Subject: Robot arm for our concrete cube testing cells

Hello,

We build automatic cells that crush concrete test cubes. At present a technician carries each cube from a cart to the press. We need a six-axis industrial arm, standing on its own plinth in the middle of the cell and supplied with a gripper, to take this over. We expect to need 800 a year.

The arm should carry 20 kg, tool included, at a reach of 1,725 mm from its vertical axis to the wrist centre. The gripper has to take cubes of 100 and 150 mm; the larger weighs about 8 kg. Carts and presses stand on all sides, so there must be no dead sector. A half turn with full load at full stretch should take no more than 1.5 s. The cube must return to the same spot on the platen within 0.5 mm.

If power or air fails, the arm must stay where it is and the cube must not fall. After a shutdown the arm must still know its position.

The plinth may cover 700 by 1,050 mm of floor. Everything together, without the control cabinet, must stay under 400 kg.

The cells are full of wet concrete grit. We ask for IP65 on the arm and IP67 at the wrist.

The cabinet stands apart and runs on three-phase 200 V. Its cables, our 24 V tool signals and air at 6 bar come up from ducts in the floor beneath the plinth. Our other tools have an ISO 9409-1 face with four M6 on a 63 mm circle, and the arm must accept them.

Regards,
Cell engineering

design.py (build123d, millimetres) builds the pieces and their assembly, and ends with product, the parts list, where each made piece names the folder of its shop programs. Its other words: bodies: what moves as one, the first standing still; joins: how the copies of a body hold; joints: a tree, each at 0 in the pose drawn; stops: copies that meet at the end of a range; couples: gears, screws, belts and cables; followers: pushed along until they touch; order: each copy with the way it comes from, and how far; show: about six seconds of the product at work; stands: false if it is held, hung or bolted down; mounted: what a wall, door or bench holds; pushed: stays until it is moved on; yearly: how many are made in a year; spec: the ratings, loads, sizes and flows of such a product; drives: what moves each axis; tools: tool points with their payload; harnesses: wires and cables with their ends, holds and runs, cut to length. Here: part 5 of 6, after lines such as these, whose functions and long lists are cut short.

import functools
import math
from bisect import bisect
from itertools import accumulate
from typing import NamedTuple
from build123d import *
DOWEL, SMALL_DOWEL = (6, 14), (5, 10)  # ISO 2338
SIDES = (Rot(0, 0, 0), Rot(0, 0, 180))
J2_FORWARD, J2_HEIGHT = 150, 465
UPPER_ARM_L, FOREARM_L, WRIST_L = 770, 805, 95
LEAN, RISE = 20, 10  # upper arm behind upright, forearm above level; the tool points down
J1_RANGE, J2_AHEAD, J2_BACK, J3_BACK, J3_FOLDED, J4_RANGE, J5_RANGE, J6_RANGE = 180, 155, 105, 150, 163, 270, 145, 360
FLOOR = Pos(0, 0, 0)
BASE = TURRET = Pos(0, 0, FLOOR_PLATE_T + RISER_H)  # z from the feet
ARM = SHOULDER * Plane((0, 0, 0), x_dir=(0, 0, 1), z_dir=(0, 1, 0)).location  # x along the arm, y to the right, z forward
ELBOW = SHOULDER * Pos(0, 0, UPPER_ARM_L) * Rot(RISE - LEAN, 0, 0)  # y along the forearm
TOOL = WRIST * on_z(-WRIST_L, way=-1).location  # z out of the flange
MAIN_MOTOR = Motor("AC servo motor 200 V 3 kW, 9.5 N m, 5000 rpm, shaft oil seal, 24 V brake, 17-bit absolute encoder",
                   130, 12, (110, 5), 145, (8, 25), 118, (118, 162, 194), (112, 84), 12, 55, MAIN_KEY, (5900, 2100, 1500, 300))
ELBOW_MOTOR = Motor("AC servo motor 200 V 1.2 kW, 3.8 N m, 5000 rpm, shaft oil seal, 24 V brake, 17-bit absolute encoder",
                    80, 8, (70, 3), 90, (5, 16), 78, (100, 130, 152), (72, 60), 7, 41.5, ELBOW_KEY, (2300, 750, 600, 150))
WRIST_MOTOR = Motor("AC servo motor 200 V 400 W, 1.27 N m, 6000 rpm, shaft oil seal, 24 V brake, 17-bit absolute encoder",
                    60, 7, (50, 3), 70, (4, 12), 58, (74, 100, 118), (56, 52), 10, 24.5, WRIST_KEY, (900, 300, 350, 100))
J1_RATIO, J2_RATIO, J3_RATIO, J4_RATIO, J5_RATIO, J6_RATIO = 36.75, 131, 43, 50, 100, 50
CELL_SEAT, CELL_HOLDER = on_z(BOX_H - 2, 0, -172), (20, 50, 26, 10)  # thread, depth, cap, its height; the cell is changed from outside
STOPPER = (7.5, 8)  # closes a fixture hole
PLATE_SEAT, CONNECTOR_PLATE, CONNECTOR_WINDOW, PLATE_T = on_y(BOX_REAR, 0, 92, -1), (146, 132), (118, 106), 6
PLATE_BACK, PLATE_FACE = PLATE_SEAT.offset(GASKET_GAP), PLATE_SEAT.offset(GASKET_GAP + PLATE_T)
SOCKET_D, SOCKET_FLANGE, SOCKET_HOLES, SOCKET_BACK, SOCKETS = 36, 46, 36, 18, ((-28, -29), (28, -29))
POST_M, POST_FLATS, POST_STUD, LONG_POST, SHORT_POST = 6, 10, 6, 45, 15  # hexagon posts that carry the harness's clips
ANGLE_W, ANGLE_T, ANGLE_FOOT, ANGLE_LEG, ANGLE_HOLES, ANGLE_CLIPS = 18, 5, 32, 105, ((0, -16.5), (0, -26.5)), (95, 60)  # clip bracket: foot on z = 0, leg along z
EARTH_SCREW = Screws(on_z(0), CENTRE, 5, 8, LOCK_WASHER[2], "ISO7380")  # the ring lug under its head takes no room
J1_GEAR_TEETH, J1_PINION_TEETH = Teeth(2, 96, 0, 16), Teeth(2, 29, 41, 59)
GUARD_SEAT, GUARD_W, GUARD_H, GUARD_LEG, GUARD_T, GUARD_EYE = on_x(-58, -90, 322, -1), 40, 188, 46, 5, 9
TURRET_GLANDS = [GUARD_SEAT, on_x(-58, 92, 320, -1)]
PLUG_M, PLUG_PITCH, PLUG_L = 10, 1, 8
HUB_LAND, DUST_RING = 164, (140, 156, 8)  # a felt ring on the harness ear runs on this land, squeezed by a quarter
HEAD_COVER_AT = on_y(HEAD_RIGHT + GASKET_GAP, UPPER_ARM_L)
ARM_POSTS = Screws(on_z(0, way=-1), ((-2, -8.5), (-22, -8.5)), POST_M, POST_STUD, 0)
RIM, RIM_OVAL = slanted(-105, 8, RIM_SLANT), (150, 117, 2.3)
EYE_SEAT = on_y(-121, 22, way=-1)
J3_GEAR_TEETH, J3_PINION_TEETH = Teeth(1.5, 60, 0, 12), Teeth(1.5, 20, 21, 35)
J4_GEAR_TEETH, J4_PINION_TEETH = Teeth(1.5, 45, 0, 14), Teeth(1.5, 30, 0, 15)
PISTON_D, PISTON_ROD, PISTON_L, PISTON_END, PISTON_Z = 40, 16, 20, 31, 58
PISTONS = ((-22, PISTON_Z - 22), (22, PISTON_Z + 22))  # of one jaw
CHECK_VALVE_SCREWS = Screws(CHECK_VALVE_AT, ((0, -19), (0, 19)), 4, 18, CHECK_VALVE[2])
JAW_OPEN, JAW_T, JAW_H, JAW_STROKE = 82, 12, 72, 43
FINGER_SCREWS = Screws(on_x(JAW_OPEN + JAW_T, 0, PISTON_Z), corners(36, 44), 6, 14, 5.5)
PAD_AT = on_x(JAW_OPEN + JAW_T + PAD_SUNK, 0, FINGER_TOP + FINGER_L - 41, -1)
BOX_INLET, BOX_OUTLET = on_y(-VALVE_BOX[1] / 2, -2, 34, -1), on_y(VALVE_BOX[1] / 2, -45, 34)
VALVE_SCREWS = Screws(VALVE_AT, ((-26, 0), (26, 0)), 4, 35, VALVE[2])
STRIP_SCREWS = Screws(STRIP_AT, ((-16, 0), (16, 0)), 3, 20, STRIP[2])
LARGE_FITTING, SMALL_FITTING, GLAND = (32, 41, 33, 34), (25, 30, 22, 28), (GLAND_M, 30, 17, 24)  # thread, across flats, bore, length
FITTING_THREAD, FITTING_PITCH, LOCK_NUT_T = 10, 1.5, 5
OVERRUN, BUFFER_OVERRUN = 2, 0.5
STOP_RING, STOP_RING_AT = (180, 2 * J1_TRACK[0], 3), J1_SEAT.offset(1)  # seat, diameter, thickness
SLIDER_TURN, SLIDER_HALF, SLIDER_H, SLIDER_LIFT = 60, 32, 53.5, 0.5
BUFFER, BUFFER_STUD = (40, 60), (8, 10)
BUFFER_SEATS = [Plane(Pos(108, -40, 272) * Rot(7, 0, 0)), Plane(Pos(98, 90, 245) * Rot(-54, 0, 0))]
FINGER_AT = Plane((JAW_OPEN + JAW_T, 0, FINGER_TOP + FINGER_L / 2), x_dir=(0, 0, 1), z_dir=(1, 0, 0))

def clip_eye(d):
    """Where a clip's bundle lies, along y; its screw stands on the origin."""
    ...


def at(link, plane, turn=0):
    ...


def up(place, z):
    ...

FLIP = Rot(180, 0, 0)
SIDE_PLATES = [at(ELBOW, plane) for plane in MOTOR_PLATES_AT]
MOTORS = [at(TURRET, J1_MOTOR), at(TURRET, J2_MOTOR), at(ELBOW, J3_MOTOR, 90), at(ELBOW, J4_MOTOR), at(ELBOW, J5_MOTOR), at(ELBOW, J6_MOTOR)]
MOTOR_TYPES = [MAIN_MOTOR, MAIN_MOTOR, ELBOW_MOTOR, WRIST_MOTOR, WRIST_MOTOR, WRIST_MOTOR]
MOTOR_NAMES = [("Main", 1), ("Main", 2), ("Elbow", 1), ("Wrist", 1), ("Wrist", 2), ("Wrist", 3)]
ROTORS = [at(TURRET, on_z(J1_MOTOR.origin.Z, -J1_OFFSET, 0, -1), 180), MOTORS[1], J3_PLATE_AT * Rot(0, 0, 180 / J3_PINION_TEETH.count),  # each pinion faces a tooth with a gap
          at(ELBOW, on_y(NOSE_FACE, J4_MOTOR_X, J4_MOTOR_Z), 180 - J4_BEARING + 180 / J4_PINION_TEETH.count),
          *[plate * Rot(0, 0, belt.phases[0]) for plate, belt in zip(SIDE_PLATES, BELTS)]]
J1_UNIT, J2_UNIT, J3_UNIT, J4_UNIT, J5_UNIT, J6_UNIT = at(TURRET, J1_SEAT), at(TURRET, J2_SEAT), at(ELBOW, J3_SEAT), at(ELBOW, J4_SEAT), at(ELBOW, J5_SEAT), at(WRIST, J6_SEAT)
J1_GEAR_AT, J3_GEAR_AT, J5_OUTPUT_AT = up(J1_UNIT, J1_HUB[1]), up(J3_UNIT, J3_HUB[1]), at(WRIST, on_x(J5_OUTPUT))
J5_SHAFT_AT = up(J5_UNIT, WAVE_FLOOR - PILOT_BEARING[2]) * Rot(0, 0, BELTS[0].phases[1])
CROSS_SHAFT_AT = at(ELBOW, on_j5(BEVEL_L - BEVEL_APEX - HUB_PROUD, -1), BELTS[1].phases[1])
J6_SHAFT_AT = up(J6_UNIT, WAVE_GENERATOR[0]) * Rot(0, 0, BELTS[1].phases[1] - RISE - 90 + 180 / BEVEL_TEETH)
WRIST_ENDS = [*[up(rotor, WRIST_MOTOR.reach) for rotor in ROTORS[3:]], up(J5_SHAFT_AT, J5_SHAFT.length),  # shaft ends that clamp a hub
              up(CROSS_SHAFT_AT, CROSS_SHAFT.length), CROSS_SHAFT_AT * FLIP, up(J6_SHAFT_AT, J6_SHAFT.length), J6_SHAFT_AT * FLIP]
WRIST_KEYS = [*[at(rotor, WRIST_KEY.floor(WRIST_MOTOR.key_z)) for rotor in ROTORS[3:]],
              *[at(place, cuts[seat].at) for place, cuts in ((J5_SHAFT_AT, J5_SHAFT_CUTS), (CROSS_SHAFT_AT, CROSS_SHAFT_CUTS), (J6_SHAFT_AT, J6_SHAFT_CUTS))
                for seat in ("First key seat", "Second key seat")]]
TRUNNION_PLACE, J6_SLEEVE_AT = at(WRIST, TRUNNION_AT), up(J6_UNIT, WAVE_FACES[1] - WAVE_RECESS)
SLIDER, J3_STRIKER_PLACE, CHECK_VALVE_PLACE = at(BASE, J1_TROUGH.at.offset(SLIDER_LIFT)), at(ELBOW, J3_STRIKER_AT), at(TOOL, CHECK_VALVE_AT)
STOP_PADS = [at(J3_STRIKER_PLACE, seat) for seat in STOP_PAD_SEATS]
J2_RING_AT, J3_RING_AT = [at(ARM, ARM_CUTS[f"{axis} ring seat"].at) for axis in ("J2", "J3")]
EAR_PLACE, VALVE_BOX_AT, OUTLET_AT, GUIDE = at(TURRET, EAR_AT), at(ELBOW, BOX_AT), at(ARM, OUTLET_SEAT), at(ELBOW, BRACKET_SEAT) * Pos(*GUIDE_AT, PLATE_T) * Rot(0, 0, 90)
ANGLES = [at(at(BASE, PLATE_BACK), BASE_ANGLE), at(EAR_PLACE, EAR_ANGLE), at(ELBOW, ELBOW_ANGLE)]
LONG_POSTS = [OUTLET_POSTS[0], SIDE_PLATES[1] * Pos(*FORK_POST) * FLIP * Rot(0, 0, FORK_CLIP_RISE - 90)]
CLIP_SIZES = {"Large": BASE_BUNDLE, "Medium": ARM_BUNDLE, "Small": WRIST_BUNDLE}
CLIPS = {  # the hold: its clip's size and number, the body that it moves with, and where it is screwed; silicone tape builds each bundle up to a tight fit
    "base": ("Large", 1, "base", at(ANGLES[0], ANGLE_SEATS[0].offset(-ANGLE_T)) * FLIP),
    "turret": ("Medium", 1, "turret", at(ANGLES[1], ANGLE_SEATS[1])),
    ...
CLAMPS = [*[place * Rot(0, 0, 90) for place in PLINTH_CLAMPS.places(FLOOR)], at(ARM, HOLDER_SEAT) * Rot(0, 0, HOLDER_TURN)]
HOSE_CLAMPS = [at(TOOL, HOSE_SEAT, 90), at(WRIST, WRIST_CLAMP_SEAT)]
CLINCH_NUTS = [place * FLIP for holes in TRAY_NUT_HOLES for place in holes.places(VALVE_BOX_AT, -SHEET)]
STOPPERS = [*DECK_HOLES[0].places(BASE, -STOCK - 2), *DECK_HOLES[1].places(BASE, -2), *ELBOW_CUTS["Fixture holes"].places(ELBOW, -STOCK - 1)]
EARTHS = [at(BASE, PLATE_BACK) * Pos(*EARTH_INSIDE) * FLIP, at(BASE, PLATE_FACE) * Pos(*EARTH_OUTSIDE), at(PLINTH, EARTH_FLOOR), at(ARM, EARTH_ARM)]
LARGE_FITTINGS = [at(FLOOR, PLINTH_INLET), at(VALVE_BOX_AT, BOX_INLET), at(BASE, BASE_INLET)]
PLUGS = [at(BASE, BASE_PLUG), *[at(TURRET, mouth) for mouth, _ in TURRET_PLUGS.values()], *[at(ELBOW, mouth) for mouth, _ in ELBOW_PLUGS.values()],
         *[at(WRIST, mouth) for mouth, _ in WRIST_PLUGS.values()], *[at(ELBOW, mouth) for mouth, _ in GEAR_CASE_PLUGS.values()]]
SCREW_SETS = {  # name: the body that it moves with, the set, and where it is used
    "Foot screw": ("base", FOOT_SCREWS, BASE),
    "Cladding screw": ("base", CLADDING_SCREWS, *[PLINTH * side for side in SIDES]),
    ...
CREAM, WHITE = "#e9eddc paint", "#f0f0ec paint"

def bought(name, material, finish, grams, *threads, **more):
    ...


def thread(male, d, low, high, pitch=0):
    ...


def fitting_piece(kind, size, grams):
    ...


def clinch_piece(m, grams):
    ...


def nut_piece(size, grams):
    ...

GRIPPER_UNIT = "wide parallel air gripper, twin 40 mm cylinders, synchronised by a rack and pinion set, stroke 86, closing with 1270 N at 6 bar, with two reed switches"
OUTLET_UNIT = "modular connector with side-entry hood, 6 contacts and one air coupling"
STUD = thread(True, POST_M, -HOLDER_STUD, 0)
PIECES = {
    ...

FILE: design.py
    "Cell holder": bought("sealed panel holder M20 x 1.5 with screw cap and leads, with one AA lithium cell ER14505, 3.6 V", "PA6", "black plastic", 32,
                          thread(True, CELL_HOLDER[0], -FITTING_THREAD, 0, FITTING_PITCH)),
    "Large conduit fitting": fitting_piece("conduit gland", LARGE_FITTING, 24), "Small conduit fitting": fitting_piece("conduit gland", SMALL_FITTING, 13),
    "Large lock nut": nut_piece(LARGE_FITTING, 4), "Small lock nut": nut_piece(SMALL_FITTING, 2),
    "Conduit clamp": bought("conduit clamp 32 with M6 stud", "PA6", "black plastic", 16, STUD),
    "Hose clamp": bought("cable clamp 10 with M6 stud", "PA6", "black plastic", 6, STUD),
    "Earth lock washer": bought("serrated lock washer DIN 6798 A 5.3", "spring steel", "zinc steel", 0.3),
    "Small clinch nut": clinch_piece(STRIP_SCREWS.m, 0.4), "Clinch nut": clinch_piece(VALVE_SCREWS.m, 0.7),
    "Hole stopper": bought("stopper {} x {}, nbr".format(*STOPPER), "rubber NBR", "black rubber", 0.4),
    "J2 dust ring": bought("oiled felt ring {} x {} x {}".format(*DUST_RING), "felt", "dark grey felt", 8),
    "Clamp nut": {"bought": f"ISO4032 M{POST_M}"},
    "Conduit guide": bought("conduit clamp 21 on a stem with M6 stud", "PA6", "black plastic", 16, STUD),
    "Outlet socket": bought(OUTLET_UNIT, "aluminium", "black paint", 120, *ARM_POSTS.threads()),
    "Outlet plug": bought(OUTLET_UNIT, "aluminium", "black paint", 190),
    "J2 buffer": bought("polyurethane rubber buffer {} x {}, 70 Shore D, with M8 stud".format(*BUFFER), "rubber", "black rubber", 110, thread(True, BUFFER_STUD[0], -BUFFER_STUD[1], 0)),
    "Eye bolt": bought("eye bolt DIN 580 M12", "steel", CREAM, 170, thread(True, 12, -20.5, 0)),
    "Grease plug": bought("taper screw plug DIN 906 M10 x 1", "steel", "blackened steel", 4, thread(True, PLUG_M, -PLUG_L, 0, PLUG_PITCH)),
    "Dowel": {"bought": "ISO2338 {}x{}".format(*DOWEL)}, "Small dowel": {"bought": "ISO2338 {}x{}".format(*SMALL_DOWEL)},
    "Gripper body": bought(GRIPPER_UNIT, "aluminium", "aluminium", 1290, *CHECK_VALVE_SCREWS.threads()),
    "Check valve": bought("double pilot-operated check valve, flanged, with O-rings and two push-in elbows", "aluminium", "aluminium", 55),
    "Gripper jaw": bought(GRIPPER_UNIT, "aluminium", "aluminium", 560, *FINGER_SCREWS.threads()),
    "Solenoid valve": bought("solenoid valve 5/2, G1/8, two coils 24 V 2.5 W, with push-in fittings and exhaust silencers", "aluminium", "aluminium", 190),
    "Terminal strip": bought("terminal strip 2.5 mm2, 6 poles, the first with a 0.5 A fuse", "PA6", "white plastic", 18),
    **{name: {"bought": f"{group.head} M{group.m}x{group.length}"} for name, (_, group, *links) in SCREW_SETS.items()},
}


def one(*names):
    return [f"{name}-1" for name in names]


def some(name, *numbers):
    return [f"{name}-{k}" for k in numbers]


def screw_names(name, *uses):
    """The copies of a set of screws: those of the given uses, counted from 0, or all."""
    _, group, *links = SCREW_SETS[name]
    n = len(group.points)
    return [f"{name}-{use * n + k + 1}" for use in uses or range(len(links)) for k in range(n)]


def stator_of(axis):
    size, k = MOTOR_NAMES[axis - 1]
    return [f"{size} motor{part}-{k}" for part in ("", " brake", " encoder")]


def rotor_of(axis):
    return "{} motor rotor-{}".format(*MOTOR_NAMES[axis - 1])


def key_of(axis):
    return "{} key-{}".format(*MOTOR_NAMES[axis - 1])


def case_of(axis):
    return [*one(f"{axis} reducer case", f"{axis} case O-ring"), *some(f"{axis} main bearing", 1, 2)]


def carrier_of(axis):
    return one(f"{axis} reducer carrier", f"{axis} face O-ring")


def clip_of(hold):
    """Band, liner and screw."""
    size, k, *_ = CLIPS[hold]
    return [f"{size} clip-{k}", f"{size} clip liner-{k}", f"Clip screw-{list(CLIPS).index(hold) + 1}"]


def hub_fixings(*ends):
    return [*some("Hub washer", *ends), *some("Hub screw", *ends)]


TRAY_NUTS = [*some("Small clinch nut", 1, 2), *some("Clinch nut", *range(1, 7))]
STOPPER_NAMES = some("Hole stopper", *range(1, len(STOPPERS) + 1))
BODIES = {
    "base": carrier_of("J1"),
    "J1 stop": one("J1 stop slider", "J1 stop ring"),
    "turret": [*one("Turret", "J1 shaft seal", "Plug guard", "J1 striker", "Harness ear", "J2 dust ring", "Ear gasket", "Ear cover"), "Clip bracket-2", *some("Short clip post", 1, 2), *some("J2 buffer", 1, 2),
               *case_of("J1"), *case_of("J2"), *stator_of(1), *stator_of(2), *some("Cable gland", 1, 2), *some("Grease plug", 2, 3, 4), *some("Dowel", 2, 3)],
    "upper arm": [*one("Upper arm", "Head gasket", "Head cover", "Outlet socket", "Outlet plug", "J3 cable tube", "Small liner", "Liner mouth", "J2 clamp ring", "J3 clamp ring"),
                  *carrier_of("J2"), *carrier_of("J3"), "Conduit clamp-3", *some("Dowel", 4, 5), "Long clip post-1", *some("Short clip post", 3, 4), "Earth lock washer-4", "Earth screw-4"],
    "elbow": [*one("Elbow housing", "Dome gasket", "Elbow dome", "Eye bolt", "J3 shaft seal", "J3 motor plate", "J4 gear case", "J4 cable tube", "J4 reducer housing",
                   "Valve box tray", "Valve box lid", "Solenoid valve", "Terminal strip", "Small conduit fitting", "Small lock nut"),
              "Large conduit fitting-2", "Large lock nut-2", "Clip bracket-3", *case_of("J3"), *stator_of(3), *stator_of(4), *some("Grease plug", 5, 6, 9, 10), *some("Dowel", 6, 7),
              "J3 striker-1", *some("Stop pad", 1, 2), "Small liner-2", *TRAY_NUTS, *STOPPER_NAMES[6:]],
    "forearm": [*one("Forearm", "Forearm hub", "Wrist fork", "J4 reducer output", "J5 belt", "J6 belt", "Conduit bracket", "Conduit guide", "Wrist reducer housing",
                     "J5 bearing cap", "Shaft bearing outer ring", "Wrist bearing outer ring", "Wrist shaft seal", "J4 shaft seal", "Input shaft seal"), "Long clip post-2",
                *stator_of(5), *stator_of(6), *some("Motor plate", 1, 2), *some("Belt cover gasket", 1, 2), *some("Belt cover", 1, 2), *some("Dowel", 8, 9, 11)],
    "wrist": [*one("Wrist housing", "Trunnion", "J6 bearing sleeve", "Wrist reducer output", "Wrist bearing inner ring", "Pilot bearing outer ring", "J5 clamp ring"),
              "Wrist reducer housing-2", "Input shaft seal-2", "Hose clamp-2", *some("Grease plug", 7, 8), *some("Small dowel", 1, 2), *some("Shaft bearing outer ring", 2, 3, 4, 5)],
    "tool": [*one("Tool flange", "Gripper adapter", "Hose clamp", "Gripper body", "Check valve"), "Wrist reducer output-2", "Dowel-10", *some("Small dowel", 3, 4)],
    "right jaw": one("Gripper jaw", "Finger", "Finger pad"),
    "left jaw": ["Gripper jaw-2", "Finger-2", "Finger pad-2"],
    "J1 centre gear": one("J1 centre gear", "J1 reducer input"),
    "J1 rotor": [rotor_of(1), key_of(1), *one("J1 pinion", "J1 pinion washer")],
    "J2 rotor": [rotor_of(2), key_of(2), "J2 reducer input-1"],
    "J3 centre gear": one("J3 centre gear", "J3 reducer input"),
    "J3 rotor": [rotor_of(3), key_of(3), *one("J3 pinion", "J3 pinion washer")],
    "J4 gear": one("J4 gear", "J4 reducer input"),
    "J4 rotor": [rotor_of(4), key_of(4), "J4 pinion-1", *hub_fixings(1)],
    "J5 shaft": [*one("J5 shaft", "Wave generator", "Shaft bearing inner ring", "Pilot bearing inner ring", "Seal sleeve"), "Small pulley-2", *some("Wrist key", 4, 5), *hub_fixings(4)],
    "J5 rotor": [rotor_of(5), key_of(5), "Large pulley-1", *hub_fixings(2)],
    "J6 shaft": [*one("J6 shaft", "J6 shaft spacer"), "Wave generator-2", "Mitre gear-2", *some("Shaft bearing inner ring", 4, 5), *some("Wrist key", 8, 9), *hub_fixings(7, 8)],
    "cross shaft": [*one("Cross shaft", "Mitre gear"), "Seal sleeve-2", "Small pulley-3", *some("Shaft bearing inner ring", 2, 3), *some("Wrist key", 6, 7), *hub_fixings(5, 6)],
    "J6 rotor": [rotor_of(6), key_of(6), "Small pulley-1", *hub_fixings(3)],
}
for screw_set, (body_name, *_) in SCREW_SETS.items():
    if body_name:
        BODIES[body_name] += screw_names(screw_set)
for hold_name, (_, _, body_name, _) in CLIPS.items():
    BODIES[body_name] += clip_of(hold_name)


def spot(place, x=0, y=0, z=0):
    return [round(v, 3) for v in (place * Pos(x, y, z)).position]


def way(place, x=0, y=0, z=1):
    return [round(v, 6) for v in (place * Pos(x, y, z)).position - place.position]


def hinge(name, on, moves, place, travel=None):
    return {"name": name, "type": "hinge", "on": on, "moves": moves, "at": spot(place), "axis": way(place), **({"range": travel} if travel else {})}


ELBOW_BENT, WRIST_BENT = 90 + LEAN - RISE, 90 + RISE  # how far from straight the two stand in this pose
# The ranges are the bare arm's. Plinth and gripper stand in the way of their ends, so the cell's controller keeps
# J2 under 150, J3 over -45 and J5 between -5 and 190; those limits aren't listed
JOINTS = [
    hinge("J1", "base", "turret", J1_UNIT, [-J1_RANGE, J1_RANGE]),
    hinge("J2", "turret", "upper arm", J2_UNIT, [LEAN - J2_BACK, LEAN + J2_AHEAD]),
    hinge("J3", "upper arm", "elbow", J3_UNIT * FLIP, [ELBOW_BENT - J3_FOLDED, ELBOW_BENT + J3_BACK]),
    hinge("J4", "elbow", "forearm", J4_UNIT, [-J4_RANGE, J4_RANGE]),
    hinge("J5", "forearm", "wrist", J5_UNIT, [WRIST_BENT - J5_RANGE, WRIST_BENT + J5_RANGE]),
    hinge("J6", "wrist", "tool", J6_UNIT, [-J6_RANGE, J6_RANGE]),
    hinge("J1 stop", "base", "J1 stop", at(BASE, STOP_RING_AT), [-SLIDER_HALF - OVERRUN, SLIDER_HALF + OVERRUN]),
    *[{"name": name, "type": "slide", "on": "tool", "moves": jaw, "at": spot(TOOL * side, PISTON_END, *PISTONS[0]), "axis": way(TOOL * side, -1, 0, 0),
       "range": [0, JAW_STROKE]} for name, jaw, side in zip(("grip", "left grip"), ("right jaw", "left jaw"), SIDES)],
    *[hinge(name, on, name, place) for name, on, place in (
        ("J1 centre gear", "turret", J1_GEAR_AT), ("J1 rotor", "turret", ROTORS[0]), ("J2 rotor", "turret", ROTORS[1]), ("J3 centre gear", "elbow", J3_GEAR_AT),
        ("J3 rotor", "elbow", ROTORS[2]), ("J4 gear", "elbow", J4_UNIT), ("J4 rotor", "elbow", ROTORS[3]), ("J5 shaft", "forearm", J5_SHAFT_AT),
        ("J5 rotor", "forearm", ROTORS[4]), ("J6 shaft", "wrist", J6_SHAFT_AT), ("cross shaft", "wrist", CROSS_SHAFT_AT), ("J6 rotor", "forearm", ROTORS[5]))],
]
STOPS = [{"joint": joint, "at": end, "between": [moving, fixed]} for joint, ends, moving, fixed in (
    ("grip", (0, JAW_STROKE), "Gripper jaw-1", "Gripper body-1"), ("left grip", (0, JAW_STROKE), "Gripper jaw-2", "Gripper body-1"),
    ("J1 stop", [SLIDER_HALF + OVERRUN], "J1 stop slider-1", "J1 buffer-1"), ("J1 stop", [-SLIDER_HALF - OVERRUN], "J1 stop slider-1", "J1 buffer-2"),
    ("J2", [LEAN - J2_BACK - BUFFER_OVERRUN], "Upper arm-1", "J2 buffer-1"), ("J2", [LEAN + J2_AHEAD + BUFFER_OVERRUN], "Upper arm-1", "J2 buffer-2"),
    ("J3", [ELBOW_BENT - J3_FOLDED - BUFFER_OVERRUN], "Stop pad-2", "Upper arm-1"), ("J3", [ELBOW_BENT + J3_BACK + BUFFER_OVERRUN], "Stop pad-1", "Upper arm-1")) for end in ends]


def couple(follows, drive, ratio, first, second, **more):
    return {"follows": follows, "drive": drive, **({"ratio": ratio} if ratio else {}), "between": [first, second], **more}


J1_STAGE, J3_STAGE, J4_STAGE = [gear.count / pinion.count for gear, pinion in ((J1_GEAR_TEETH, J1_PINION_TEETH), (J3_GEAR_TEETH, J3_PINION_TEETH), (J4_GEAR_TEETH, J4_PINION_TEETH))]
COUPLES = [
    couple("J1 centre gear", "J1", J1_RATIO, "J1 reducer input-1", "J1 reducer carrier-1", unit=True),
    couple("J1 rotor", "J1 centre gear", J1_STAGE, "J1 pinion-1", "J1 centre gear-1"),
    couple("J2 rotor", "J2", -J2_RATIO, "J2 reducer input-1", "J2 reducer carrier-1", unit=True),
    couple("J3 centre gear", "J3", -J3_RATIO, "J3 reducer input-1", "J3 reducer carrier-1", unit=True),
    couple("J3 rotor", "J3 centre gear", J3_STAGE, "J3 pinion-1", "J3 centre gear-1"),
    couple("J4 gear", "J4", -J4_RATIO, "J4 reducer input-1", "J4 reducer output-1", unit=True),
    couple("J4 rotor", "J4 gear", -J4_STAGE, "J4 pinion-1", "J4 gear-1"),
    couple("J5 shaft", "J5", -J5_RATIO, "Wave generator-1", "Wrist reducer output-1", unit=True),
    couple("J5 rotor", "J5 shaft", None, "Large pulley-1", "Small pulley-2", belt="J5 belt-1"),
    couple("J6 shaft", "J6", -J6_RATIO, "Wave generator-2", "Wrist reducer output-2", unit=True),
    couple("cross shaft", "J6 shaft", 1, "Mitre gear-1", "Mitre gear-2"),
    couple("J6 rotor", "cross shaft", None, "Small pulley-1", "Small pulley-3", belt="J6 belt-1"),  # it also turns one degree for each degree of J5
    couple("left grip", "grip", 1, "Gripper jaw-2", "Gripper jaw-1", unit=True),
]

# Rated torque is the lesser of the reducer's and of motor x ratio x efficiency (0.85 cycloidal, 0.7 strain wave); peak likewise, at three times the motor's.
# The gripper closes with 1270 N; its guides' friction (0.15, overhang 130, span 43) leaves 666 N at each pad. At a friction of 0.5 the two hold 666 N,
# against 79 N of a 150 mm cube at rest and 171 N at full J1 speed. The check valve keeps the air in if the supply fails or a hose parts.
RATINGS = [(980, 2450, 190), (1050, 3000, 205), (412, 1029, 210), (66, 190, 400), (52, 107, 360), (33, 73, 610)]  # rated, peak, degrees a second
DRIVES = [{"joint": f"J{k}", "by": [stator_of(k)[0], rotor_of(k)], "rated": rated, "peak": peak, "speed": speed, "brake": True, **({"with": "J5"} if k == 6 else {})}
          for k, (rated, peak, speed) in enumerate(RATINGS, 1)]
DRIVES.append({"joint": "grip", "by": ["Gripper body-1", "Gripper jaw-1"], "rated": 1270, "peak": 1270, "speed": 150})


def put(names, place, travel=60, towards=(0, 0, 1)):
    """A step that brings copies in along one of the axes of a place."""
    return {"put": [names] if isinstance(names, str) else names, "from": way(place, *towards), "travel": travel}


def drive_in(name, *uses, more=2):
    _, group, *links = SCREW_SETS[name]
    return [put(screw_names(name, use), at(links[use], group.at), group.length + more) for use in uses or range(len(links))]


def built(name, first, steps, place, travel, towards=(0, 0, 1)):
    """A group that is built aside, and the step that brings it in."""
    return [{"group": name, "steps": [{"put": [first] if isinstance(first, str) else first}, *steps]}, put("@" + name, place, travel, towards)]


BACK = (0, 0, -1)


def cycloidal_of(axis):
    return [*case_of(axis), *carrier_of(axis), f"{axis} reducer input-1"]


def shaft_bearing(k):
    return [f"Shaft bearing outer ring-{k}", f"Shaft bearing inner ring-{k}"]


def keyed(k):
    return put(f"Wrist key-{k}", WRIST_KEYS[k - 1], 4)


def clamped(hub, end):
    return [put(hub, WRIST_ENDS[end - 1], 30), put(f"Hub washer-{end}", WRIST_ENDS[end - 1], 10), *drive_in("Hub screw", end - 1)]


def motor_group(axis, *steps, travel):
    motor, rotor = MOTOR_TYPES[axis - 1], ROTORS[axis - 1]
    key = put(key_of(axis), at(rotor, motor.key.floor(0)), 10)
    return built(f"J{axis} motor", [*stator_of(axis), rotor_of(axis)], [key, *steps], rotor, abs(travel), (0, 0, math.copysign(1, travel)))


def pinion_steps(axis):
    return [put(f"J{axis} pinion-1", ROTORS[axis - 1]), put(f"J{axis} pinion washer-1", ROTORS[axis - 1]), *drive_in(f"J{axis} pinion screw")]


def wrist_unit(k, place, towards=(0, 0, 1)):
    return built(f"J{k + 4} reducer", [f"Wrist reducer housing-{k}", f"Wrist reducer output-{k}"], [put(some("Small dowel", 2 * k - 1, 2 * k), place, 15, BACK)], place, 60, towards)


def plugs(*numbers):
    return [put(f"Grease plug-{k}", PLUGS[k - 1], 12) for k in numbers]


def earthed(k):
    return [put(f"Earth lock washer-{k}", EARTHS[k - 1], 10), *drive_in("Earth screw", k - 1)]


def clipped(*holds):
    """Each clip is closed round its bundle and screwed down."""
    return [step for hold in holds for step in (put(clip_of(hold)[:2], CLIPS[hold][3], 8), *drive_in("Clip screw", list(CLIPS).index(hold)))]


def lined(name, tube, place, travel, towards=(0, 0, 1)):
    return built(name, f"{name}-1", [put(tube, place, 160)], place, travel, towards)


def covered(gasket, cover, place, name, *uses):
    return [put(gasket, place), put(cover, place, 110), *drive_in(name, *uses)]


PLATE_AT, FORWARD = at(BASE, PLATE_SEAT), (0, 1, 0)
PEDESTAL_STEPS = [
    put("J1 shaft seal-1", J1_UNIT, 80, BACK),
    *built("J1 reducer", cycloidal_of("J1"), [put("Dowel-1", J1_UNIT, 20, BACK), put("J1 centre gear-1", J1_UNIT), *drive_in("J1 gear screw")], J1_UNIT, 80, BACK),
    *drive_in("J1 case screw"),
    put("J1 striker-1", J1_UNIT, 40, BACK), *drive_in("J1 striker screw"),
    *built("foot", "Base-1", [put(STOPPER_NAMES[:6], BASE, 20), put(some("J1 buffer", 1, 2), BASE, 110), *drive_in("J1 buffer screw"),
                              *built("J1 stop", "J1 stop slider-1", [put("J1 stop ring-1", BASE, 20)], BASE, 110), put("J1 rim seal-1", BASE, 30),
                              put("Cell holder-1", BASE)], BASE, 100, BACK),
    *drive_in("J1 carrier screw"), *plugs(1, 2, 3, 4), *lined("J1 cable tube", "Large liner-1", BASE, 280, BACK), *drive_in("J1 tube screw"),
]
J3_MOTOR_STEPS = motor_group(3, put("J3 motor plate-1", MOTORS[2]), *drive_in("J3 motor screw"), *pinion_steps(3), travel=-40)
J3_MOTOR_STEPS[1] = {"put": ["@J3 motor"], "path": [way(ELBOW, -42, 0, 0), way(ELBOW, 0, 0, -40), way(ELBOW, -220, 0, 0)]}

ELBOW_STEPS = [
    put(STOPPER_NAMES[6:], J3_UNIT, 20, BACK), put("J3 shaft seal-1", J3_UNIT, 80, BACK),
    *built("J3 reducer", cycloidal_of("J3"), [put("J3 centre gear-1", J3_UNIT), *drive_in("J3 gear screw")], J3_UNIT, 80, BACK), *drive_in("J3 case screw"),
    put("Dowel-5", J3_UNIT, 20, BACK), *J3_MOTOR_STEPS, *drive_in("J3 plate screw"),
    put(some("Dowel", 6, 7), J4_UNIT, 20),
    *built("J4 drive", "J4 gear case-1", [
        *lined("J4 cable tube", "Small liner-2", J4_UNIT, 100), *drive_in("J4 tube screw"), *plugs(9, 10),
        *built("J4 reducer", one("J4 reducer housing", "J4 reducer output", "J4 reducer input"), [put("J4 gear-1", J4_UNIT, 30, BACK), *drive_in("J4 gear screw")], J4_UNIT, 110),
        *drive_in("J4 reducer screw"), *motor_group(4, *clamped("J4 pinion-1", 1), travel=-40), *drive_in("J4 motor screw")], J4_UNIT, 140),
    *drive_in("Gear case screw"), *built("forearm hub", "Forearm hub-1", [put("J4 shaft seal-1", J4_UNIT, 20, BACK), put("Dowel-11", J4_UNIT, 20)], J4_UNIT, 60), *drive_in("J4 output screw"),
    put("Eye bolt-1", at(ELBOW, EYE_SEAT)), *plugs(5, 6), put("J3 striker-1", J3_STRIKER_PLACE), *drive_in("J3 striker screw"),
    *[put(f"Stop pad-{k}", place, 10) for k, place in enumerate(STOP_PADS, 1)], *drive_in("Stop pad screw"),
]
WRIST_STEPS = [
    *built("J6 input", "J6 shaft-1", [put(shaft_bearing(4), J6_UNIT), put("J6 shaft spacer-1", J6_UNIT), put("J6 bearing sleeve-1", J6_UNIT), put(shaft_bearing(5), J6_UNIT),
                                      keyed(8), keyed(9), *clamped("Mitre gear-2", 7), *clamped("Wave generator-2", 8)], J6_UNIT, 70, BACK),
    *wrist_unit(2, J6_UNIT, BACK), *drive_in("J6 reducer screw"),
    *built("flange", "Tool flange-1", [put("Dowel-10", TOOL, 20)], TOOL, 60), *drive_in("Flange screw"),
]
FOREARM_STEPS = [
    put(some("Dowel", 8, 9), J4_UNIT, 20, BACK), put("Forearm-1", J4_UNIT, 30, BACK), *drive_in("Neck screw"),
    put("Wrist shaft seal-1", TRUNNION_PLACE), *built("wrist housing", "Wrist housing-1", [*plugs(7, 8), put("Hose clamp-2", HOSE_CLAMPS[1])], ELBOW, 130, FORWARD),
    *wrist_unit(1, J5_UNIT), put("J5 clamp ring-1", J5_UNIT, 110, BACK), *drive_in("J5 output screw"), *WRIST_STEPS,
    *built("J5 input", "J5 shaft-1", [put(one("Pilot bearing outer ring", "Pilot bearing inner ring"), J5_UNIT, 20, BACK), keyed(4), put("Wave generator-1", J5_UNIT),
                                      put("Seal sleeve-1", J5_UNIT), *built("J5 cap", "J5 bearing cap-1", [put("Input shaft seal-1", J5_UNIT, 20, BACK)], J5_UNIT, 40),
                                      put(shaft_bearing(1), J5_UNIT), keyed(5), *clamped("Small pulley-2", 4)], J5_UNIT, 50), *drive_in("J5 reducer screw"),
    *built("cross drive", "Trunnion-1", [put(one("Wrist bearing outer ring", "Wrist bearing inner ring"), TRUNNION_PLACE, 50, BACK), put(shaft_bearing(2), TRUNNION_PLACE, 20, BACK),
                                         put("Cross shaft-1", TRUNNION_PLACE, 70), put(shaft_bearing(3), TRUNNION_PLACE), put("Seal sleeve-2", TRUNNION_PLACE),
                                         put("Input shaft seal-2", TRUNNION_PLACE), keyed(6), keyed(7), *clamped("Mitre gear-1", 6),
                                         *clamped("Small pulley-3", 5)], TRUNNION_PLACE, 90), *drive_in("Trunnion screw"),
]
J6_MOTOR_STEPS = motor_group(6, put("Motor plate-2", MOTORS[5]), *drive_in("J6 motor screw"), put("Long clip post-2", LONG_POSTS[1]), *clamped("Small pulley-1", 3),
                             *clipped("fork"), travel=150)
J6_MOTOR_STEPS[1] = {"put": ["@J6 motor"], "path": [way(ELBOW, 0, 12, 0), way(ELBOW, -150, 0, 0)]}
WRIST_MOTOR_STEPS = [  # each motor is plugged, and the fork's clip closed, in the hand, before they go into the fork
    *motor_group(5, put("Motor plate-1", MOTORS[4]), *drive_in("J5 motor screw"), *clamped("Large pulley-1", 2), travel=150), *drive_in("J5 tension screw"),
    *J6_MOTOR_STEPS, *drive_in("J6 tension screw"), {"put": ["J5 belt-1"], "in_place": "wound"}, {"put": ["J6 belt-1"], "in_place": "wound"},
    # the endless belts slip on together with their motors' pulleys while the motors stand at the near end of their slots
]
TURRET_CLIP_STEPS = built("turret clips", "Clip bracket-2", clipped("turret", "tool turret"), EAR_PLACE, ANGLE_LEG)
TURRET_CLIP_STEPS[1] = {"put": ["@turret clips"], "path": [way(EAR_PLACE, 0, 0, 10), way(EAR_PLACE, 0, 6, 0), way(EAR_PLACE, 0, 0, 130)]}
ORDER = [
    {"put": ["Floor plate-1"]}, put(some("Riser", 1, 2, 3, 4), BASE), put("Bottom plate-1", BASE),
    *built("pedestal", "Turret-1", PEDESTAL_STEPS, BASE, 60), *drive_in("Foot screw"),
    *[put(f"J2 buffer-{k}", at(TURRET, seat), BUFFER[1]) for k, seat in enumerate(BUFFER_SEATS, 1)],
    put("Cable gland-2", at(TURRET, TURRET_GLANDS[1])), put("Plug guard-1", at(TURRET, GUARD_SEAT)), *drive_in("Guard screw"),
    put("Cable gland-1", at(TURRET, GUARD_SEAT)), *motor_group(1, *pinion_steps(1), travel=-300), *drive_in("J1 motor screw"),
    put(cycloidal_of("J2"), J2_UNIT, 200, BACK), *drive_in("J2 case screw"), put("Dowel-4", J2_UNIT, 20, BACK),
    *motor_group(2, travel=-90), *drive_in("J2 motor screw"), *drive_in("J2 input screw"),
    put("Upper arm-1", J2_UNIT, 160, BACK), put("J2 clamp ring-1", J2_RING_AT, 70), *drive_in("J2 carrier screw"),
    put(some("Dowel", 2, 3), EAR_PLACE, 20),
    *built("ear", "Harness ear-1", [put("J2 dust ring-1", EAR_PLACE, 20, BACK), put(some("Short clip post", 1, 2), EAR_PLACE)], EAR_PLACE, 130), *drive_in("Ear screw"),
    *built("elbow", "Elbow housing-1", ELBOW_STEPS, J3_UNIT, 80), put("J3 clamp ring-1", J3_RING_AT), *drive_in("J3 carrier screw"), put("Short clip post-4", J3_RING_AT),
    *lined("J3 cable tube", "Small liner-1", J3_UNIT, 200, BACK), *drive_in("J3 tube screw"), put("Liner mouth-1", J3_RING_AT),
    *built("forearm", "Wrist fork-1", FOREARM_STEPS, J4_UNIT, 40),
    *[{"put": screw_names("Forearm screw")[half], "path": [way(ELBOW, 0, 75, 0), way(ELBOW, 0, 0, z)]} for half, z in ((slice(4), -120), (slice(4, 8), 120))],
    put("Large conduit fitting-3", LARGE_FITTINGS[2], 30), put("Connector gasket-1", PLATE_AT),
    # Harness and tool lines are drawn in here, with every window open. Brackets, connector plate and outlet are clipped to them in the hand, and then screwed on.
    *earthed(4), *WRIST_MOTOR_STEPS, *clipped("nose"), *built("elbow clip", "Clip bracket-3", clipped("elbow"), ANGLES[2], 130), *drive_in("Elbow bracket screw"), *clipped("head"),
    *built("outlet", one("Outlet socket", "Outlet plug"), [put(["Long clip post-1", "Short clip post-3"], LONG_POSTS[0]), *clipped("tool arm", "arm")], OUTLET_AT, 70),
    *drive_in("Outlet screw"), *TURRET_CLIP_STEPS, *drive_in("Ear bracket screw"), *clipped("ear", "tool ear"),
    *built("connector plate", "Connector plate-1", [
        put(one("Motor socket", "Signal socket"), PLATE_AT), *drive_in("Socket screw"), *earthed(1), put(some("Board standoff", 1, 2, 3, 4), PLATE_AT, 20, BACK),
        put("Battery board-1", PLATE_AT, 30, BACK), *drive_in("Board screw"), put("Clip bracket-1", ANGLES[0]), *drive_in("Base bracket screw"), *clipped("base")], PLATE_AT, 130),
    *drive_in("Connector plate screw"), *earthed(2), *earthed(3),
    *built("right cladding", "Right cladding top-1", [put("Cladding side-1", FLOOR, 30, (1, 0, 0)), put("Large conduit fitting-1", FLOOR), put("Large lock nut-1", FLOOR, 20, BACK),
                                                     put(some("Conduit clamp", 1, 2), FLOOR), put(some("Clamp nut", 1, 2), FLOOR, 20, BACK)],
           FLOOR, 340, (1, 0, 0)), *drive_in("Cladding screw", 0),
    *built("left cladding", "Left cladding top-1", [put("Cladding side-2", FLOOR, 30, (-1, 0, 0))], FLOOR, 340, (-1, 0, 0)), *drive_in("Cladding screw", 1),
    *covered("Ear gasket-1", "Ear cover-1", EAR_PLACE, "Ear cover screw"), *covered("Head gasket-1", "Head cover-1", at(ARM, HEAD_COVER_AT), "Head cover screw"),
    *covered("Dome gasket-1", "Elbow dome-1", at(ELBOW, RIM), "Dome screw"),
    *covered("Belt cover gasket-1", "Belt cover-1", SIDE_PLATES[0], "Belt cover screw", 0), *covered("Belt cover gasket-2", "Belt cover-2", SIDE_PLATES[1], "Belt cover screw", 1),
    *built("adapter", "Gripper adapter-1", [put("Hose clamp-1", HOSE_CLAMPS[0])], TOOL, 60), *drive_in("Adapter screw"),
    put(["Gripper body-1", *some("Gripper jaw", 1, 2)], TOOL), *drive_in("Gripper screw"), put("Check valve-1", CHECK_VALVE_PLACE), *drive_in("Check valve screw"),
    *built("right finger", "Finger-1", [put("Finger pad-1", at(TOOL, PAD_AT))], at(TOOL, FINGER_AT), 30), *drive_in("Right finger screw"),
    *built("left finger", "Finger-2", [put("Finger pad-2", at(TOOL * SIDES[1], PAD_AT))], at(TOOL * SIDES[1], FINGER_AT), 30), *drive_in("Left finger screw"),
    put("Conduit clamp-3", CLAMPS[2]), put("Conduit bracket-1", ELBOW), *drive_in("Bracket screw"), put("Conduit guide-1", ELBOW),
    *built("tray", "Valve box tray-1", [put(nut, place, 10) for nut, place in zip(TRAY_NUTS, CLINCH_NUTS)], ELBOW, 60), *drive_in("Valve box screw"),
    put("Large conduit fitting-2", LARGE_FITTINGS[1]), put("Large lock nut-2", LARGE_FITTINGS[1], 12, BACK),
    put("Small conduit fitting-1", ELBOW, 30, FORWARD), put("Small lock nut-1", at(VALVE_BOX_AT, BOX_OUTLET), 12, BACK),
    put("Solenoid valve-1", ELBOW, 90), *drive_in("Valve screw"), put("Terminal strip-1", ELBOW, 90), *drive_in("Terminal strip screw"),
    put("Valve box lid-1", ELBOW, 90), *drive_in("Lid screw"),
]

# Every screw and stud is set with medium threadlocker. Motor flanges, cable tube flanges, the bottom plate and all other metal faces
# that close a grease or cable room are laid in liquid gasket. Neither is drawn
JOINS = [
    ["Cladding side-1", "Right cladding top-1", "weld"], ["Cladding side-2", "Left cladding top-1", "weld"],  # TIG corner seams, ground flush
    ["J1 shaft seal-1", "Turret-1", "press"], ["J3 shaft seal-1", "Elbow housing-1", "press"],
    ["J4 shaft seal-1", "Forearm hub-1", "press"], ["Input shaft seal-1", "J5 bearing cap-1", "press"], ["Input shaft seal-2", "Trunnion-1", "press"],
    ["Wrist shaft seal-1", "Wrist fork-1", "press"],  # the seals' rubber rims are 0.3 oversize and drawn at their nominal size
    ["Large liner-1", "J1 cable tube-1", "glue"], ["Small liner-1", "J3 cable tube-1", "glue"], ["Small liner-2", "J4 cable tube-1", "glue"],
    ["Pilot bearing inner ring-1", "J5 shaft-1", "press"], ["Seal sleeve-1", "J5 shaft-1", "press"], ["Seal sleeve-2", "Cross shaft-1", "press"],
    *[[f"Small dowel-{k}", seat, "press"] for k, seat in enumerate(some("Wrist reducer output", 1, 1, 2, 2), 1)],
    ["Liner mouth-1", "J3 cable tube-1", "glue"], ["J2 dust ring-1", "Harness ear-1", "glue"], ["J1 rim seal-1", "Base-1", "glue"], ["Finger pad-1", "Finger-1", "glue"], ["Finger pad-2", "Finger-2", "glue"],
    ["Wrist bearing inner ring-1", "Trunnion-1", "press"], ["Wrist bearing outer ring-1", "Wrist fork-1", "glue"], ["J1 stop slider-1", "J1 stop ring-1", "weld"],
    *[[f"Dowel-{k}", seat, "press"] for k, seat in enumerate(one("J1 reducer carrier", *["Turret"] * 2, "J2 reducer carrier", "J3 reducer carrier", *["Elbow housing"] * 2,
                                                                *["Wrist fork"] * 2, "Tool flange", "Forearm hub"), 1)],  # m6 in H7, set with retaining compound and drawn at nominal size
    *[[f"Shaft bearing outer ring-{k}", seat, "glue"] for k, seat in enumerate(one("J5 bearing cap", "Trunnion", "Trunnion", "J6 bearing sleeve", "J6 bearing sleeve"), 1)],
    *[[f"Shaft bearing inner ring-{k}", shaft, "press"] for k, shaft in enumerate(one("J5 shaft", "Cross shaft", "Cross shaft", "J6 shaft", "J6 shaft"), 1)],  # and clamped by the hubs
    *[[nut, "Valve box tray-1", "press"] for nut in TRAY_NUTS],  # clinched: the sheet flows into an undercut of the shank
    *[[stopper, seat, "press"] for stopper, seat in zip(STOPPER_NAMES, one(*["Base"] * 6, *["Elbow housing"] * 6))],
]

# ================================================================ wiring
# The controller stands in a cabinet of its own. It holds the six servo amplifiers, the brake relays and the stop circuit,
# which opens the amplifiers' contactor and drops the 24 V, so that all six brakes close.
#   200 V three-phase, one amplifier an axis -> motor socket -> U, V, W, PE of each motor: J1, J2 16 A; J3 6 A; J4 to J6 2.6 A; three times that for seconds
#   24 V, one brake relay an axis -> motor socket -> each brake: J1, J2 0.9 A; J3 0.5 A; J4 to J6 0.3 A
#   5 V, 0.5 A and six RS-485 pairs -> signal socket -> signal lead -> battery board (fuse 1 A) -> a screened twisted pair and its supply to each encoder
#   each screen's drain wire -> the encoder's frame pin, and the board's FG -> its four standoffs -> the earthed connector plate, and the signal socket
#   3.6 V from the lithium cell in the base's roof -> battery board (1 F bridges a change for 50 minutes) -> the same harness -> the encoders' turn counters
#   24 V, 0.3 A and air at 6 bar from the cell -> tool lines -> valve box (fuse 0.5 A): two valve coils, and the gripper's two reed switches
# Across J1, J3 and J4 the fine-stranded wires lie loose and greased, in lined tubes, so that they wind round each other instead of twisting as one rope.
# The thin data pairs bear 900 degrees a metre; J3 twists them by 720 along its axis, J4 by 730.
SIGNAL_NETS = ["+5V_IN", "GND", *[f"SD{axis}_{side}" for axis in range(1, 7) for side in "PN"], "FG"]
TOOL_NETS = ["+24V", "OPENED", "CLOSED", "0V", "OPEN", "CLOSE"]
SWITCH_PINS = {"+24V": (1, "brown"), "OPENED": (2, "white"), "0V": (3, "blue"), "CLOSED": (4, "black")}  # M8 after IEC 60947-5-2
COIL_PINS = {"OPEN": (1, "brown"), "0V": (3, "blue"), "CLOSE": (4, "black")}
SUPPLY_PINS = (1, 2, 5, 6)  # of an encoder
CORE_COLOURS = ["brown", "blue", "white", "black", "grey", "pink", "green"]
MOTOR_WIRING = {MAIN_MOTOR: (4, 16, 0.9, "M23 6", "M12 8"), ELBOW_MOTOR: (1, 6, 0.5, "Mini-Fit 2x3", "DF11 2x4"),
                WRIST_MOTOR: (0.5, 2.6, 0.3, "Micro-Fit 2x3", "DF11 2x4")}  # mm2, amps, brake's amps, power plug, encoder plug


def encoder_nets(axis):
    return ["+5V", "GND", f"SD{axis}_P", f"SD{axis}_N", "VBAT", "GND", "FG"]


def end(on, by, place, **more):
    return {"on": on, "by": by, "at": spot(place), "out": way(place), "row": way(place, 1, 0, 0), **more}


def earth_ring(k, out):
    return {"on": f"Earth screw-{k}", "by": f"ring M{EARTH_SCREW.m}", "at": spot(EARTHS[k - 1], z=EARTH_SCREW.grip), "out": out, "row": way(EARTHS[k - 1])}


def clips(*holds):
    return {hold: {"by": clip_of(hold)[1], "at": spot(place, *clip_eye(CLIP_SIZES[size])), "along": way(place, *FORWARD)}
            for hold, (size, _, _, place) in CLIPS.items() if hold in holds}


def gripped(by, place, z, along=(0, 0, 1)):
    return {"by": by, "at": spot(place, 0, 0, z), "along": way(place, *along)}


def led(link, *points):
    return [spot(link, *p) for p in points]


def motor_ends(axis, power_exit=None, encoder_exit=None):
    """A motor's two plugs; an angled one has its exit in the motor's frame."""
    motor, place, (stator, _, encoder) = MOTOR_TYPES[axis - 1], MOTORS[axis - 1], stator_of(axis)
    plug = lambda on, by, socket, leaves: end(on, by, at(place, socket), keyed="by its length and a numbered sleeve", fitted_in_place=motor is MAIN_MOTOR,
                                              **({"exit": way(place, *leaves), "row": way(place, *Vector(leaves).cross(Vector(1, 0, 0)))} if leaves else {}))
    return {f"m{axis}": plug(stator, MOTOR_WIRING[motor][3], motor.power_socket, power_exit), f"e{axis}": plug(encoder, MOTOR_WIRING[motor][4], motor.encoder_socket, encoder_exit)}


def motor_cores(axis):
    mm2, amps, brake, *_ = MOTOR_WIRING[MOTOR_TYPES[axis - 1]]
    return enumerate([(f"U{axis}", mm2, "red", amps), (f"V{axis}", mm2, "white", amps), (f"W{axis}", mm2, "black", amps), ("PE", mm2, "green-yellow", 0),
                      (f"BRAKE{axis}+", 0.5, "yellow", brake), (f"BRAKE{axis}-", 0.5, "blue", brake)], 1)


def motor_wires(axis):
    to = "jacket" if MOTOR_TYPES[axis - 1] is MAIN_MOTOR else "m"
    return [[net, f"power.{6 * (axis - 1) + pin}", f"{to}{axis}.{pin}", f"{size} mm2 PTFE flex {colour}", load] for pin, (net, size, colour, load) in motor_cores(axis)]


def motor_cable(axis):
    """The two motors that stand in the open are fed by jacketed cable, which is stripped behind its gland."""
    return {"kind": "4x4+2x0.5 PUR robot cable", "d": 11.5, "from": f"jacket{axis}", "to": f"m{axis}",
            "cores": [[net, str(pin), str(pin), f"{colour} {size} mm2", load] for pin, (net, size, colour, load) in motor_cores(axis)]}


def m8_cable(kind, to, pins, amps):
    return {"kind": kind, "d": 4, "from": "strip", "to": to, "cores": [[net, str(TOOL_NETS.index(net) + 1), str(pin), colour, amps] for net, (pin, colour) in pins.items()]}


def cable(kind, d, start, to, nets, amps, first_pin=1):
    return {"kind": kind, "d": d, "from": start, "to": to, "cores": [[net, str(first_pin + k), str(k + 1), CORE_COLOURS[k], amps] for k, net in enumerate(nets)]}


def encoder_source(axis):
    """The battery board's socket for an encoder, and its first pin there."""
    return "arm encoders" if axis < 4 else "wrist encoders", 7 * ((axis - 1) % 3) + 1


def encoder_cable(axis):
    """A jacketed cable to the two encoders that stand in the open; to the others, only the data pair is screened."""
    start, first = encoder_source(axis)
    whole = cable("7x0.14 screened robot cable, three twisted pairs and drain wire", 4, start, f"e{axis}", encoder_nets(axis), 0.08, first)
    pair = [core for pin, core in enumerate(whole["cores"], 1) if pin not in SUPPLY_PINS]
    return whole if axis < 3 else {**whole, "kind": "3x0.08 screened PTFE robot cable, one twisted pair and drain wire", "d": 2, "cores": pair}


def encoder_supply(axis):
    start, first = encoder_source(axis)
    return [[encoder_nets(axis)[pin - 1], f"{start}.{first + pin - 1}", f"e{axis}.{pin}", f"0.14 mm2 PTFE flex {CORE_COLOURS[pin - 1]}", 0.08] for pin in SUPPLY_PINS]


def hose(start, to, d=6, bore=4):
    return {"kind": f"PU hose {d}x{bore}", "d": d, "from": start, "to": to}


def sleeved(cover, *via):
    return {"via": list(via), "cover": cover}


SOCKET_BACKS = [at(BASE, PLATE_FACE) * Pos(*p, -SOCKET_BACK) * FLIP for p in SOCKETS]
GLANDS = [at(TURRET, plane) for plane in TURRET_GLANDS]
MACHINE_HARNESS = {
    "name": "Machine harness", "after": "Connector gasket-1",
    "ends": {"power": end("Connector plate-1", "M40 37", SOCKET_BACKS[0], drawn="Motor socket-1", amps=25, mm2=4, fitted_in_place=True), "earth": earth_ring(1, [-0.6, 0.8, 0]),
             "arm earth": earth_ring(4, way(ARM, 0.8, 0.6, 0)),
             "arm encoders": {"board": "Battery board-1", "ref": "J2"}, "wrist encoders": {"board": "Battery board-1", "ref": "J3"},
             **{f"jacket{axis}": {"by": "strip", "body": "turret", "at": spot(gland, z=-28), "along": way(gland)} for axis, gland in enumerate(GLANDS, 1)},
             **motor_ends(1, (0, 0, 1)), **motor_ends(2, BACK), **motor_ends(3), **motor_ends(4),
             **motor_ends(5), **motor_ends(6)},
    "holds": {**clips("base", "turret", "ear", "arm", "head", "elbow", "nose", "fork"),
              "rear gland": gripped("Cable gland-1", GLANDS[0], 12), "front gland": gripped("Cable gland-2", GLANDS[1], 12)},
    "runs": [sleeved("ties", "power", 90, "base"), ["earth", 95, "base"], ["arm encoders", 100, "base"], ["wrist encoders", 95, "base"],
             ["base", 800, *led(BASE, (20, -50, 45), (70, 10, 25), (50, 65, 30), (8, 30, 70), (13, -3, 125), (13, -3, 260), (45, 28, 298)), "turret"],
             ["base", 715, *led(BASE, (-30, -55, 45), (-85, -12, 28), (-68, 30, 40), (-20, 15, 70), (-4, -14, 125), (-4, -14, 260), (15, -50, 315)), "jacket1"],
             ["base", 775, *led(BASE, (-15, -40, 30), (-50, 30, 12), (-45, 72, 35), (-22, 40, 75), (-13, 8, 125), (-12, 6, 265), (-6, 20, 320), (14, 62, 335)), "jacket2"],
             ["jacket1", 40, "rear gland", 100, "m1"], ["rear gland", 255, *led(TURRET, (-135, -135, 350), (-125, -150, 440)), "e1"],
             ["jacket2", 40, "front gland", 265, *led(TURRET, (-170, 95, 325), (-200, 125, 350)), "m2"], ["front gland", 180, *led(TURRET, (-170, 125, 312)), "e2"],
             sleeved("braid", "turret", 150, *led(TURRET, (172, 34, 288), (202, 48, 315)), "ear"),
             sleeved("braid", "ear", 450, *led(TURRET, (205, 130, 425), (170, J2_FORWARD, J2_HEIGHT)), *led(ARM, (50, 138, 0), (130, 128, 8)), "arm"),
             sleeved("braid", "arm", 470, *led(ARM, (500, 140, 0)), "head"),
             ["head", 285, *led(ARM, (760, 146, 0), (UPPER_ARM_L, 120, 0), (UPPER_ARM_L, 20, 0)), "elbow"],
             ["arm", 340, *led(ARM, (300, 118, 22), (270, 104, 36), (170, 118, 30), (80, 132, 16)), "arm earth"], ["elbow", 180, *led(ELBOW, (-125, 40, 10), (-100, 85, 50)), "m3"],
             ["elbow", 165, *led(ELBOW, (-140, 40, 10), (-145, 72, 45)), "e3"],
             sleeved("tape", "elbow", 175, *led(ELBOW, (-130, 20, -20), (-130, 70, -35), (-110, 92, -40)), "m4"), ["elbow", 110, *led(ELBOW, (-120, 15, -30)), "e4"],
             sleeved("tape", "elbow", 210, *led(ELBOW, (-120, 20, 0), (-95, 45, 4), (-50, 36, 4), (-15, 38, 3)), "nose"),
             ["nose", 440, *led(ELBOW, (0, 145, 0), (0, 410, 0)), "fork"],
             *[["fork", length, *led(ELBOW, (x, 530, 39), (to, 585, 25)), plug]
               for plug, length, x, to in (("m6", 160, -6, -4), ("e6", 175, 10, 47), ("m5", 160, -12, 4), ("e5", 165, -22, -47))]],
    "wires": [*[wire for axis in range(1, 7) for wire in motor_wires(axis)], *[wire for axis in range(3, 7) for wire in encoder_supply(axis)],
              ["PE", "power.37", "earth.1", "4 mm2 PTFE green-yellow", 0], ["PE", "earth.1", "arm earth.1", "1.5 mm2 PTFE green-yellow", 0]],
    "cables": [motor_cable(1), motor_cable(2), *[encoder_cable(axis) for axis in range(1, 7)]],
}
SIGNAL_LEAD = {
    "name": "Signal lead", "after": "Clip bracket-1",
    "ends": {"socket": end("Connector plate-1", "M23 16", SOCKET_BACKS[1], drawn="Signal socket-1", fitted_in_place=True), "board": {"board": "Battery board-1", "ref": "J1"}},
    "runs": [sleeved("twisted", "socket", 60, "board")],
    "wires": [[net, f"socket.{pin}", f"board.{pin}", f"AWG24 {colour}", 0.5 if pin < 3 else 0.02] for pin, (net, colour) in enumerate(zip(SIGNAL_NETS, ["red", "black", *["white", "blue"] * 6, "green"]), 1)],
}
CELL_LEAD = {
    "name": "Cell lead", "after": "Connector gasket-1",
    "ends": {"holder": end("Cell holder-1", "lead", up(at(BASE, CELL_SEAT), -CELL_HOLDER[1]) * FLIP, pitch=4), "board": {"board": "Battery board-1", "ref": "BT1"}},
    "runs": [sleeved("twisted", "holder", 160, *led(BASE, (8, -165, 100), (25, -152, 115), (40, -160, 140)), "board")],
    "wires": [["CELL", "holder.1", "board.1", "AWG26 red", 0.04], ["GND", "holder.2", "board.2", "AWG26 black", 0.04]],
}
EARTH_LEAD = {
    "name": "Earth lead", "after": "Earth screw-3",
    "ends": {"plate": earth_ring(2, [1, 0, 0]), "floor": earth_ring(3, [1, 0, 0])},
    "runs": [["plate", 260, *led(FLOOR, (100, -230, 100)), "floor"]],
    "wires": [["PE", "plate.1", "floor.1", "4 mm2 green-yellow", 0]],
}
TOOL_CABLE, OUTLET_PLUG, LARGE_CONDUIT, SMALL_CONDUIT = ("6x0.25 robot cable", 5), "push-pull 7", "conduit 24", "conduit 15"
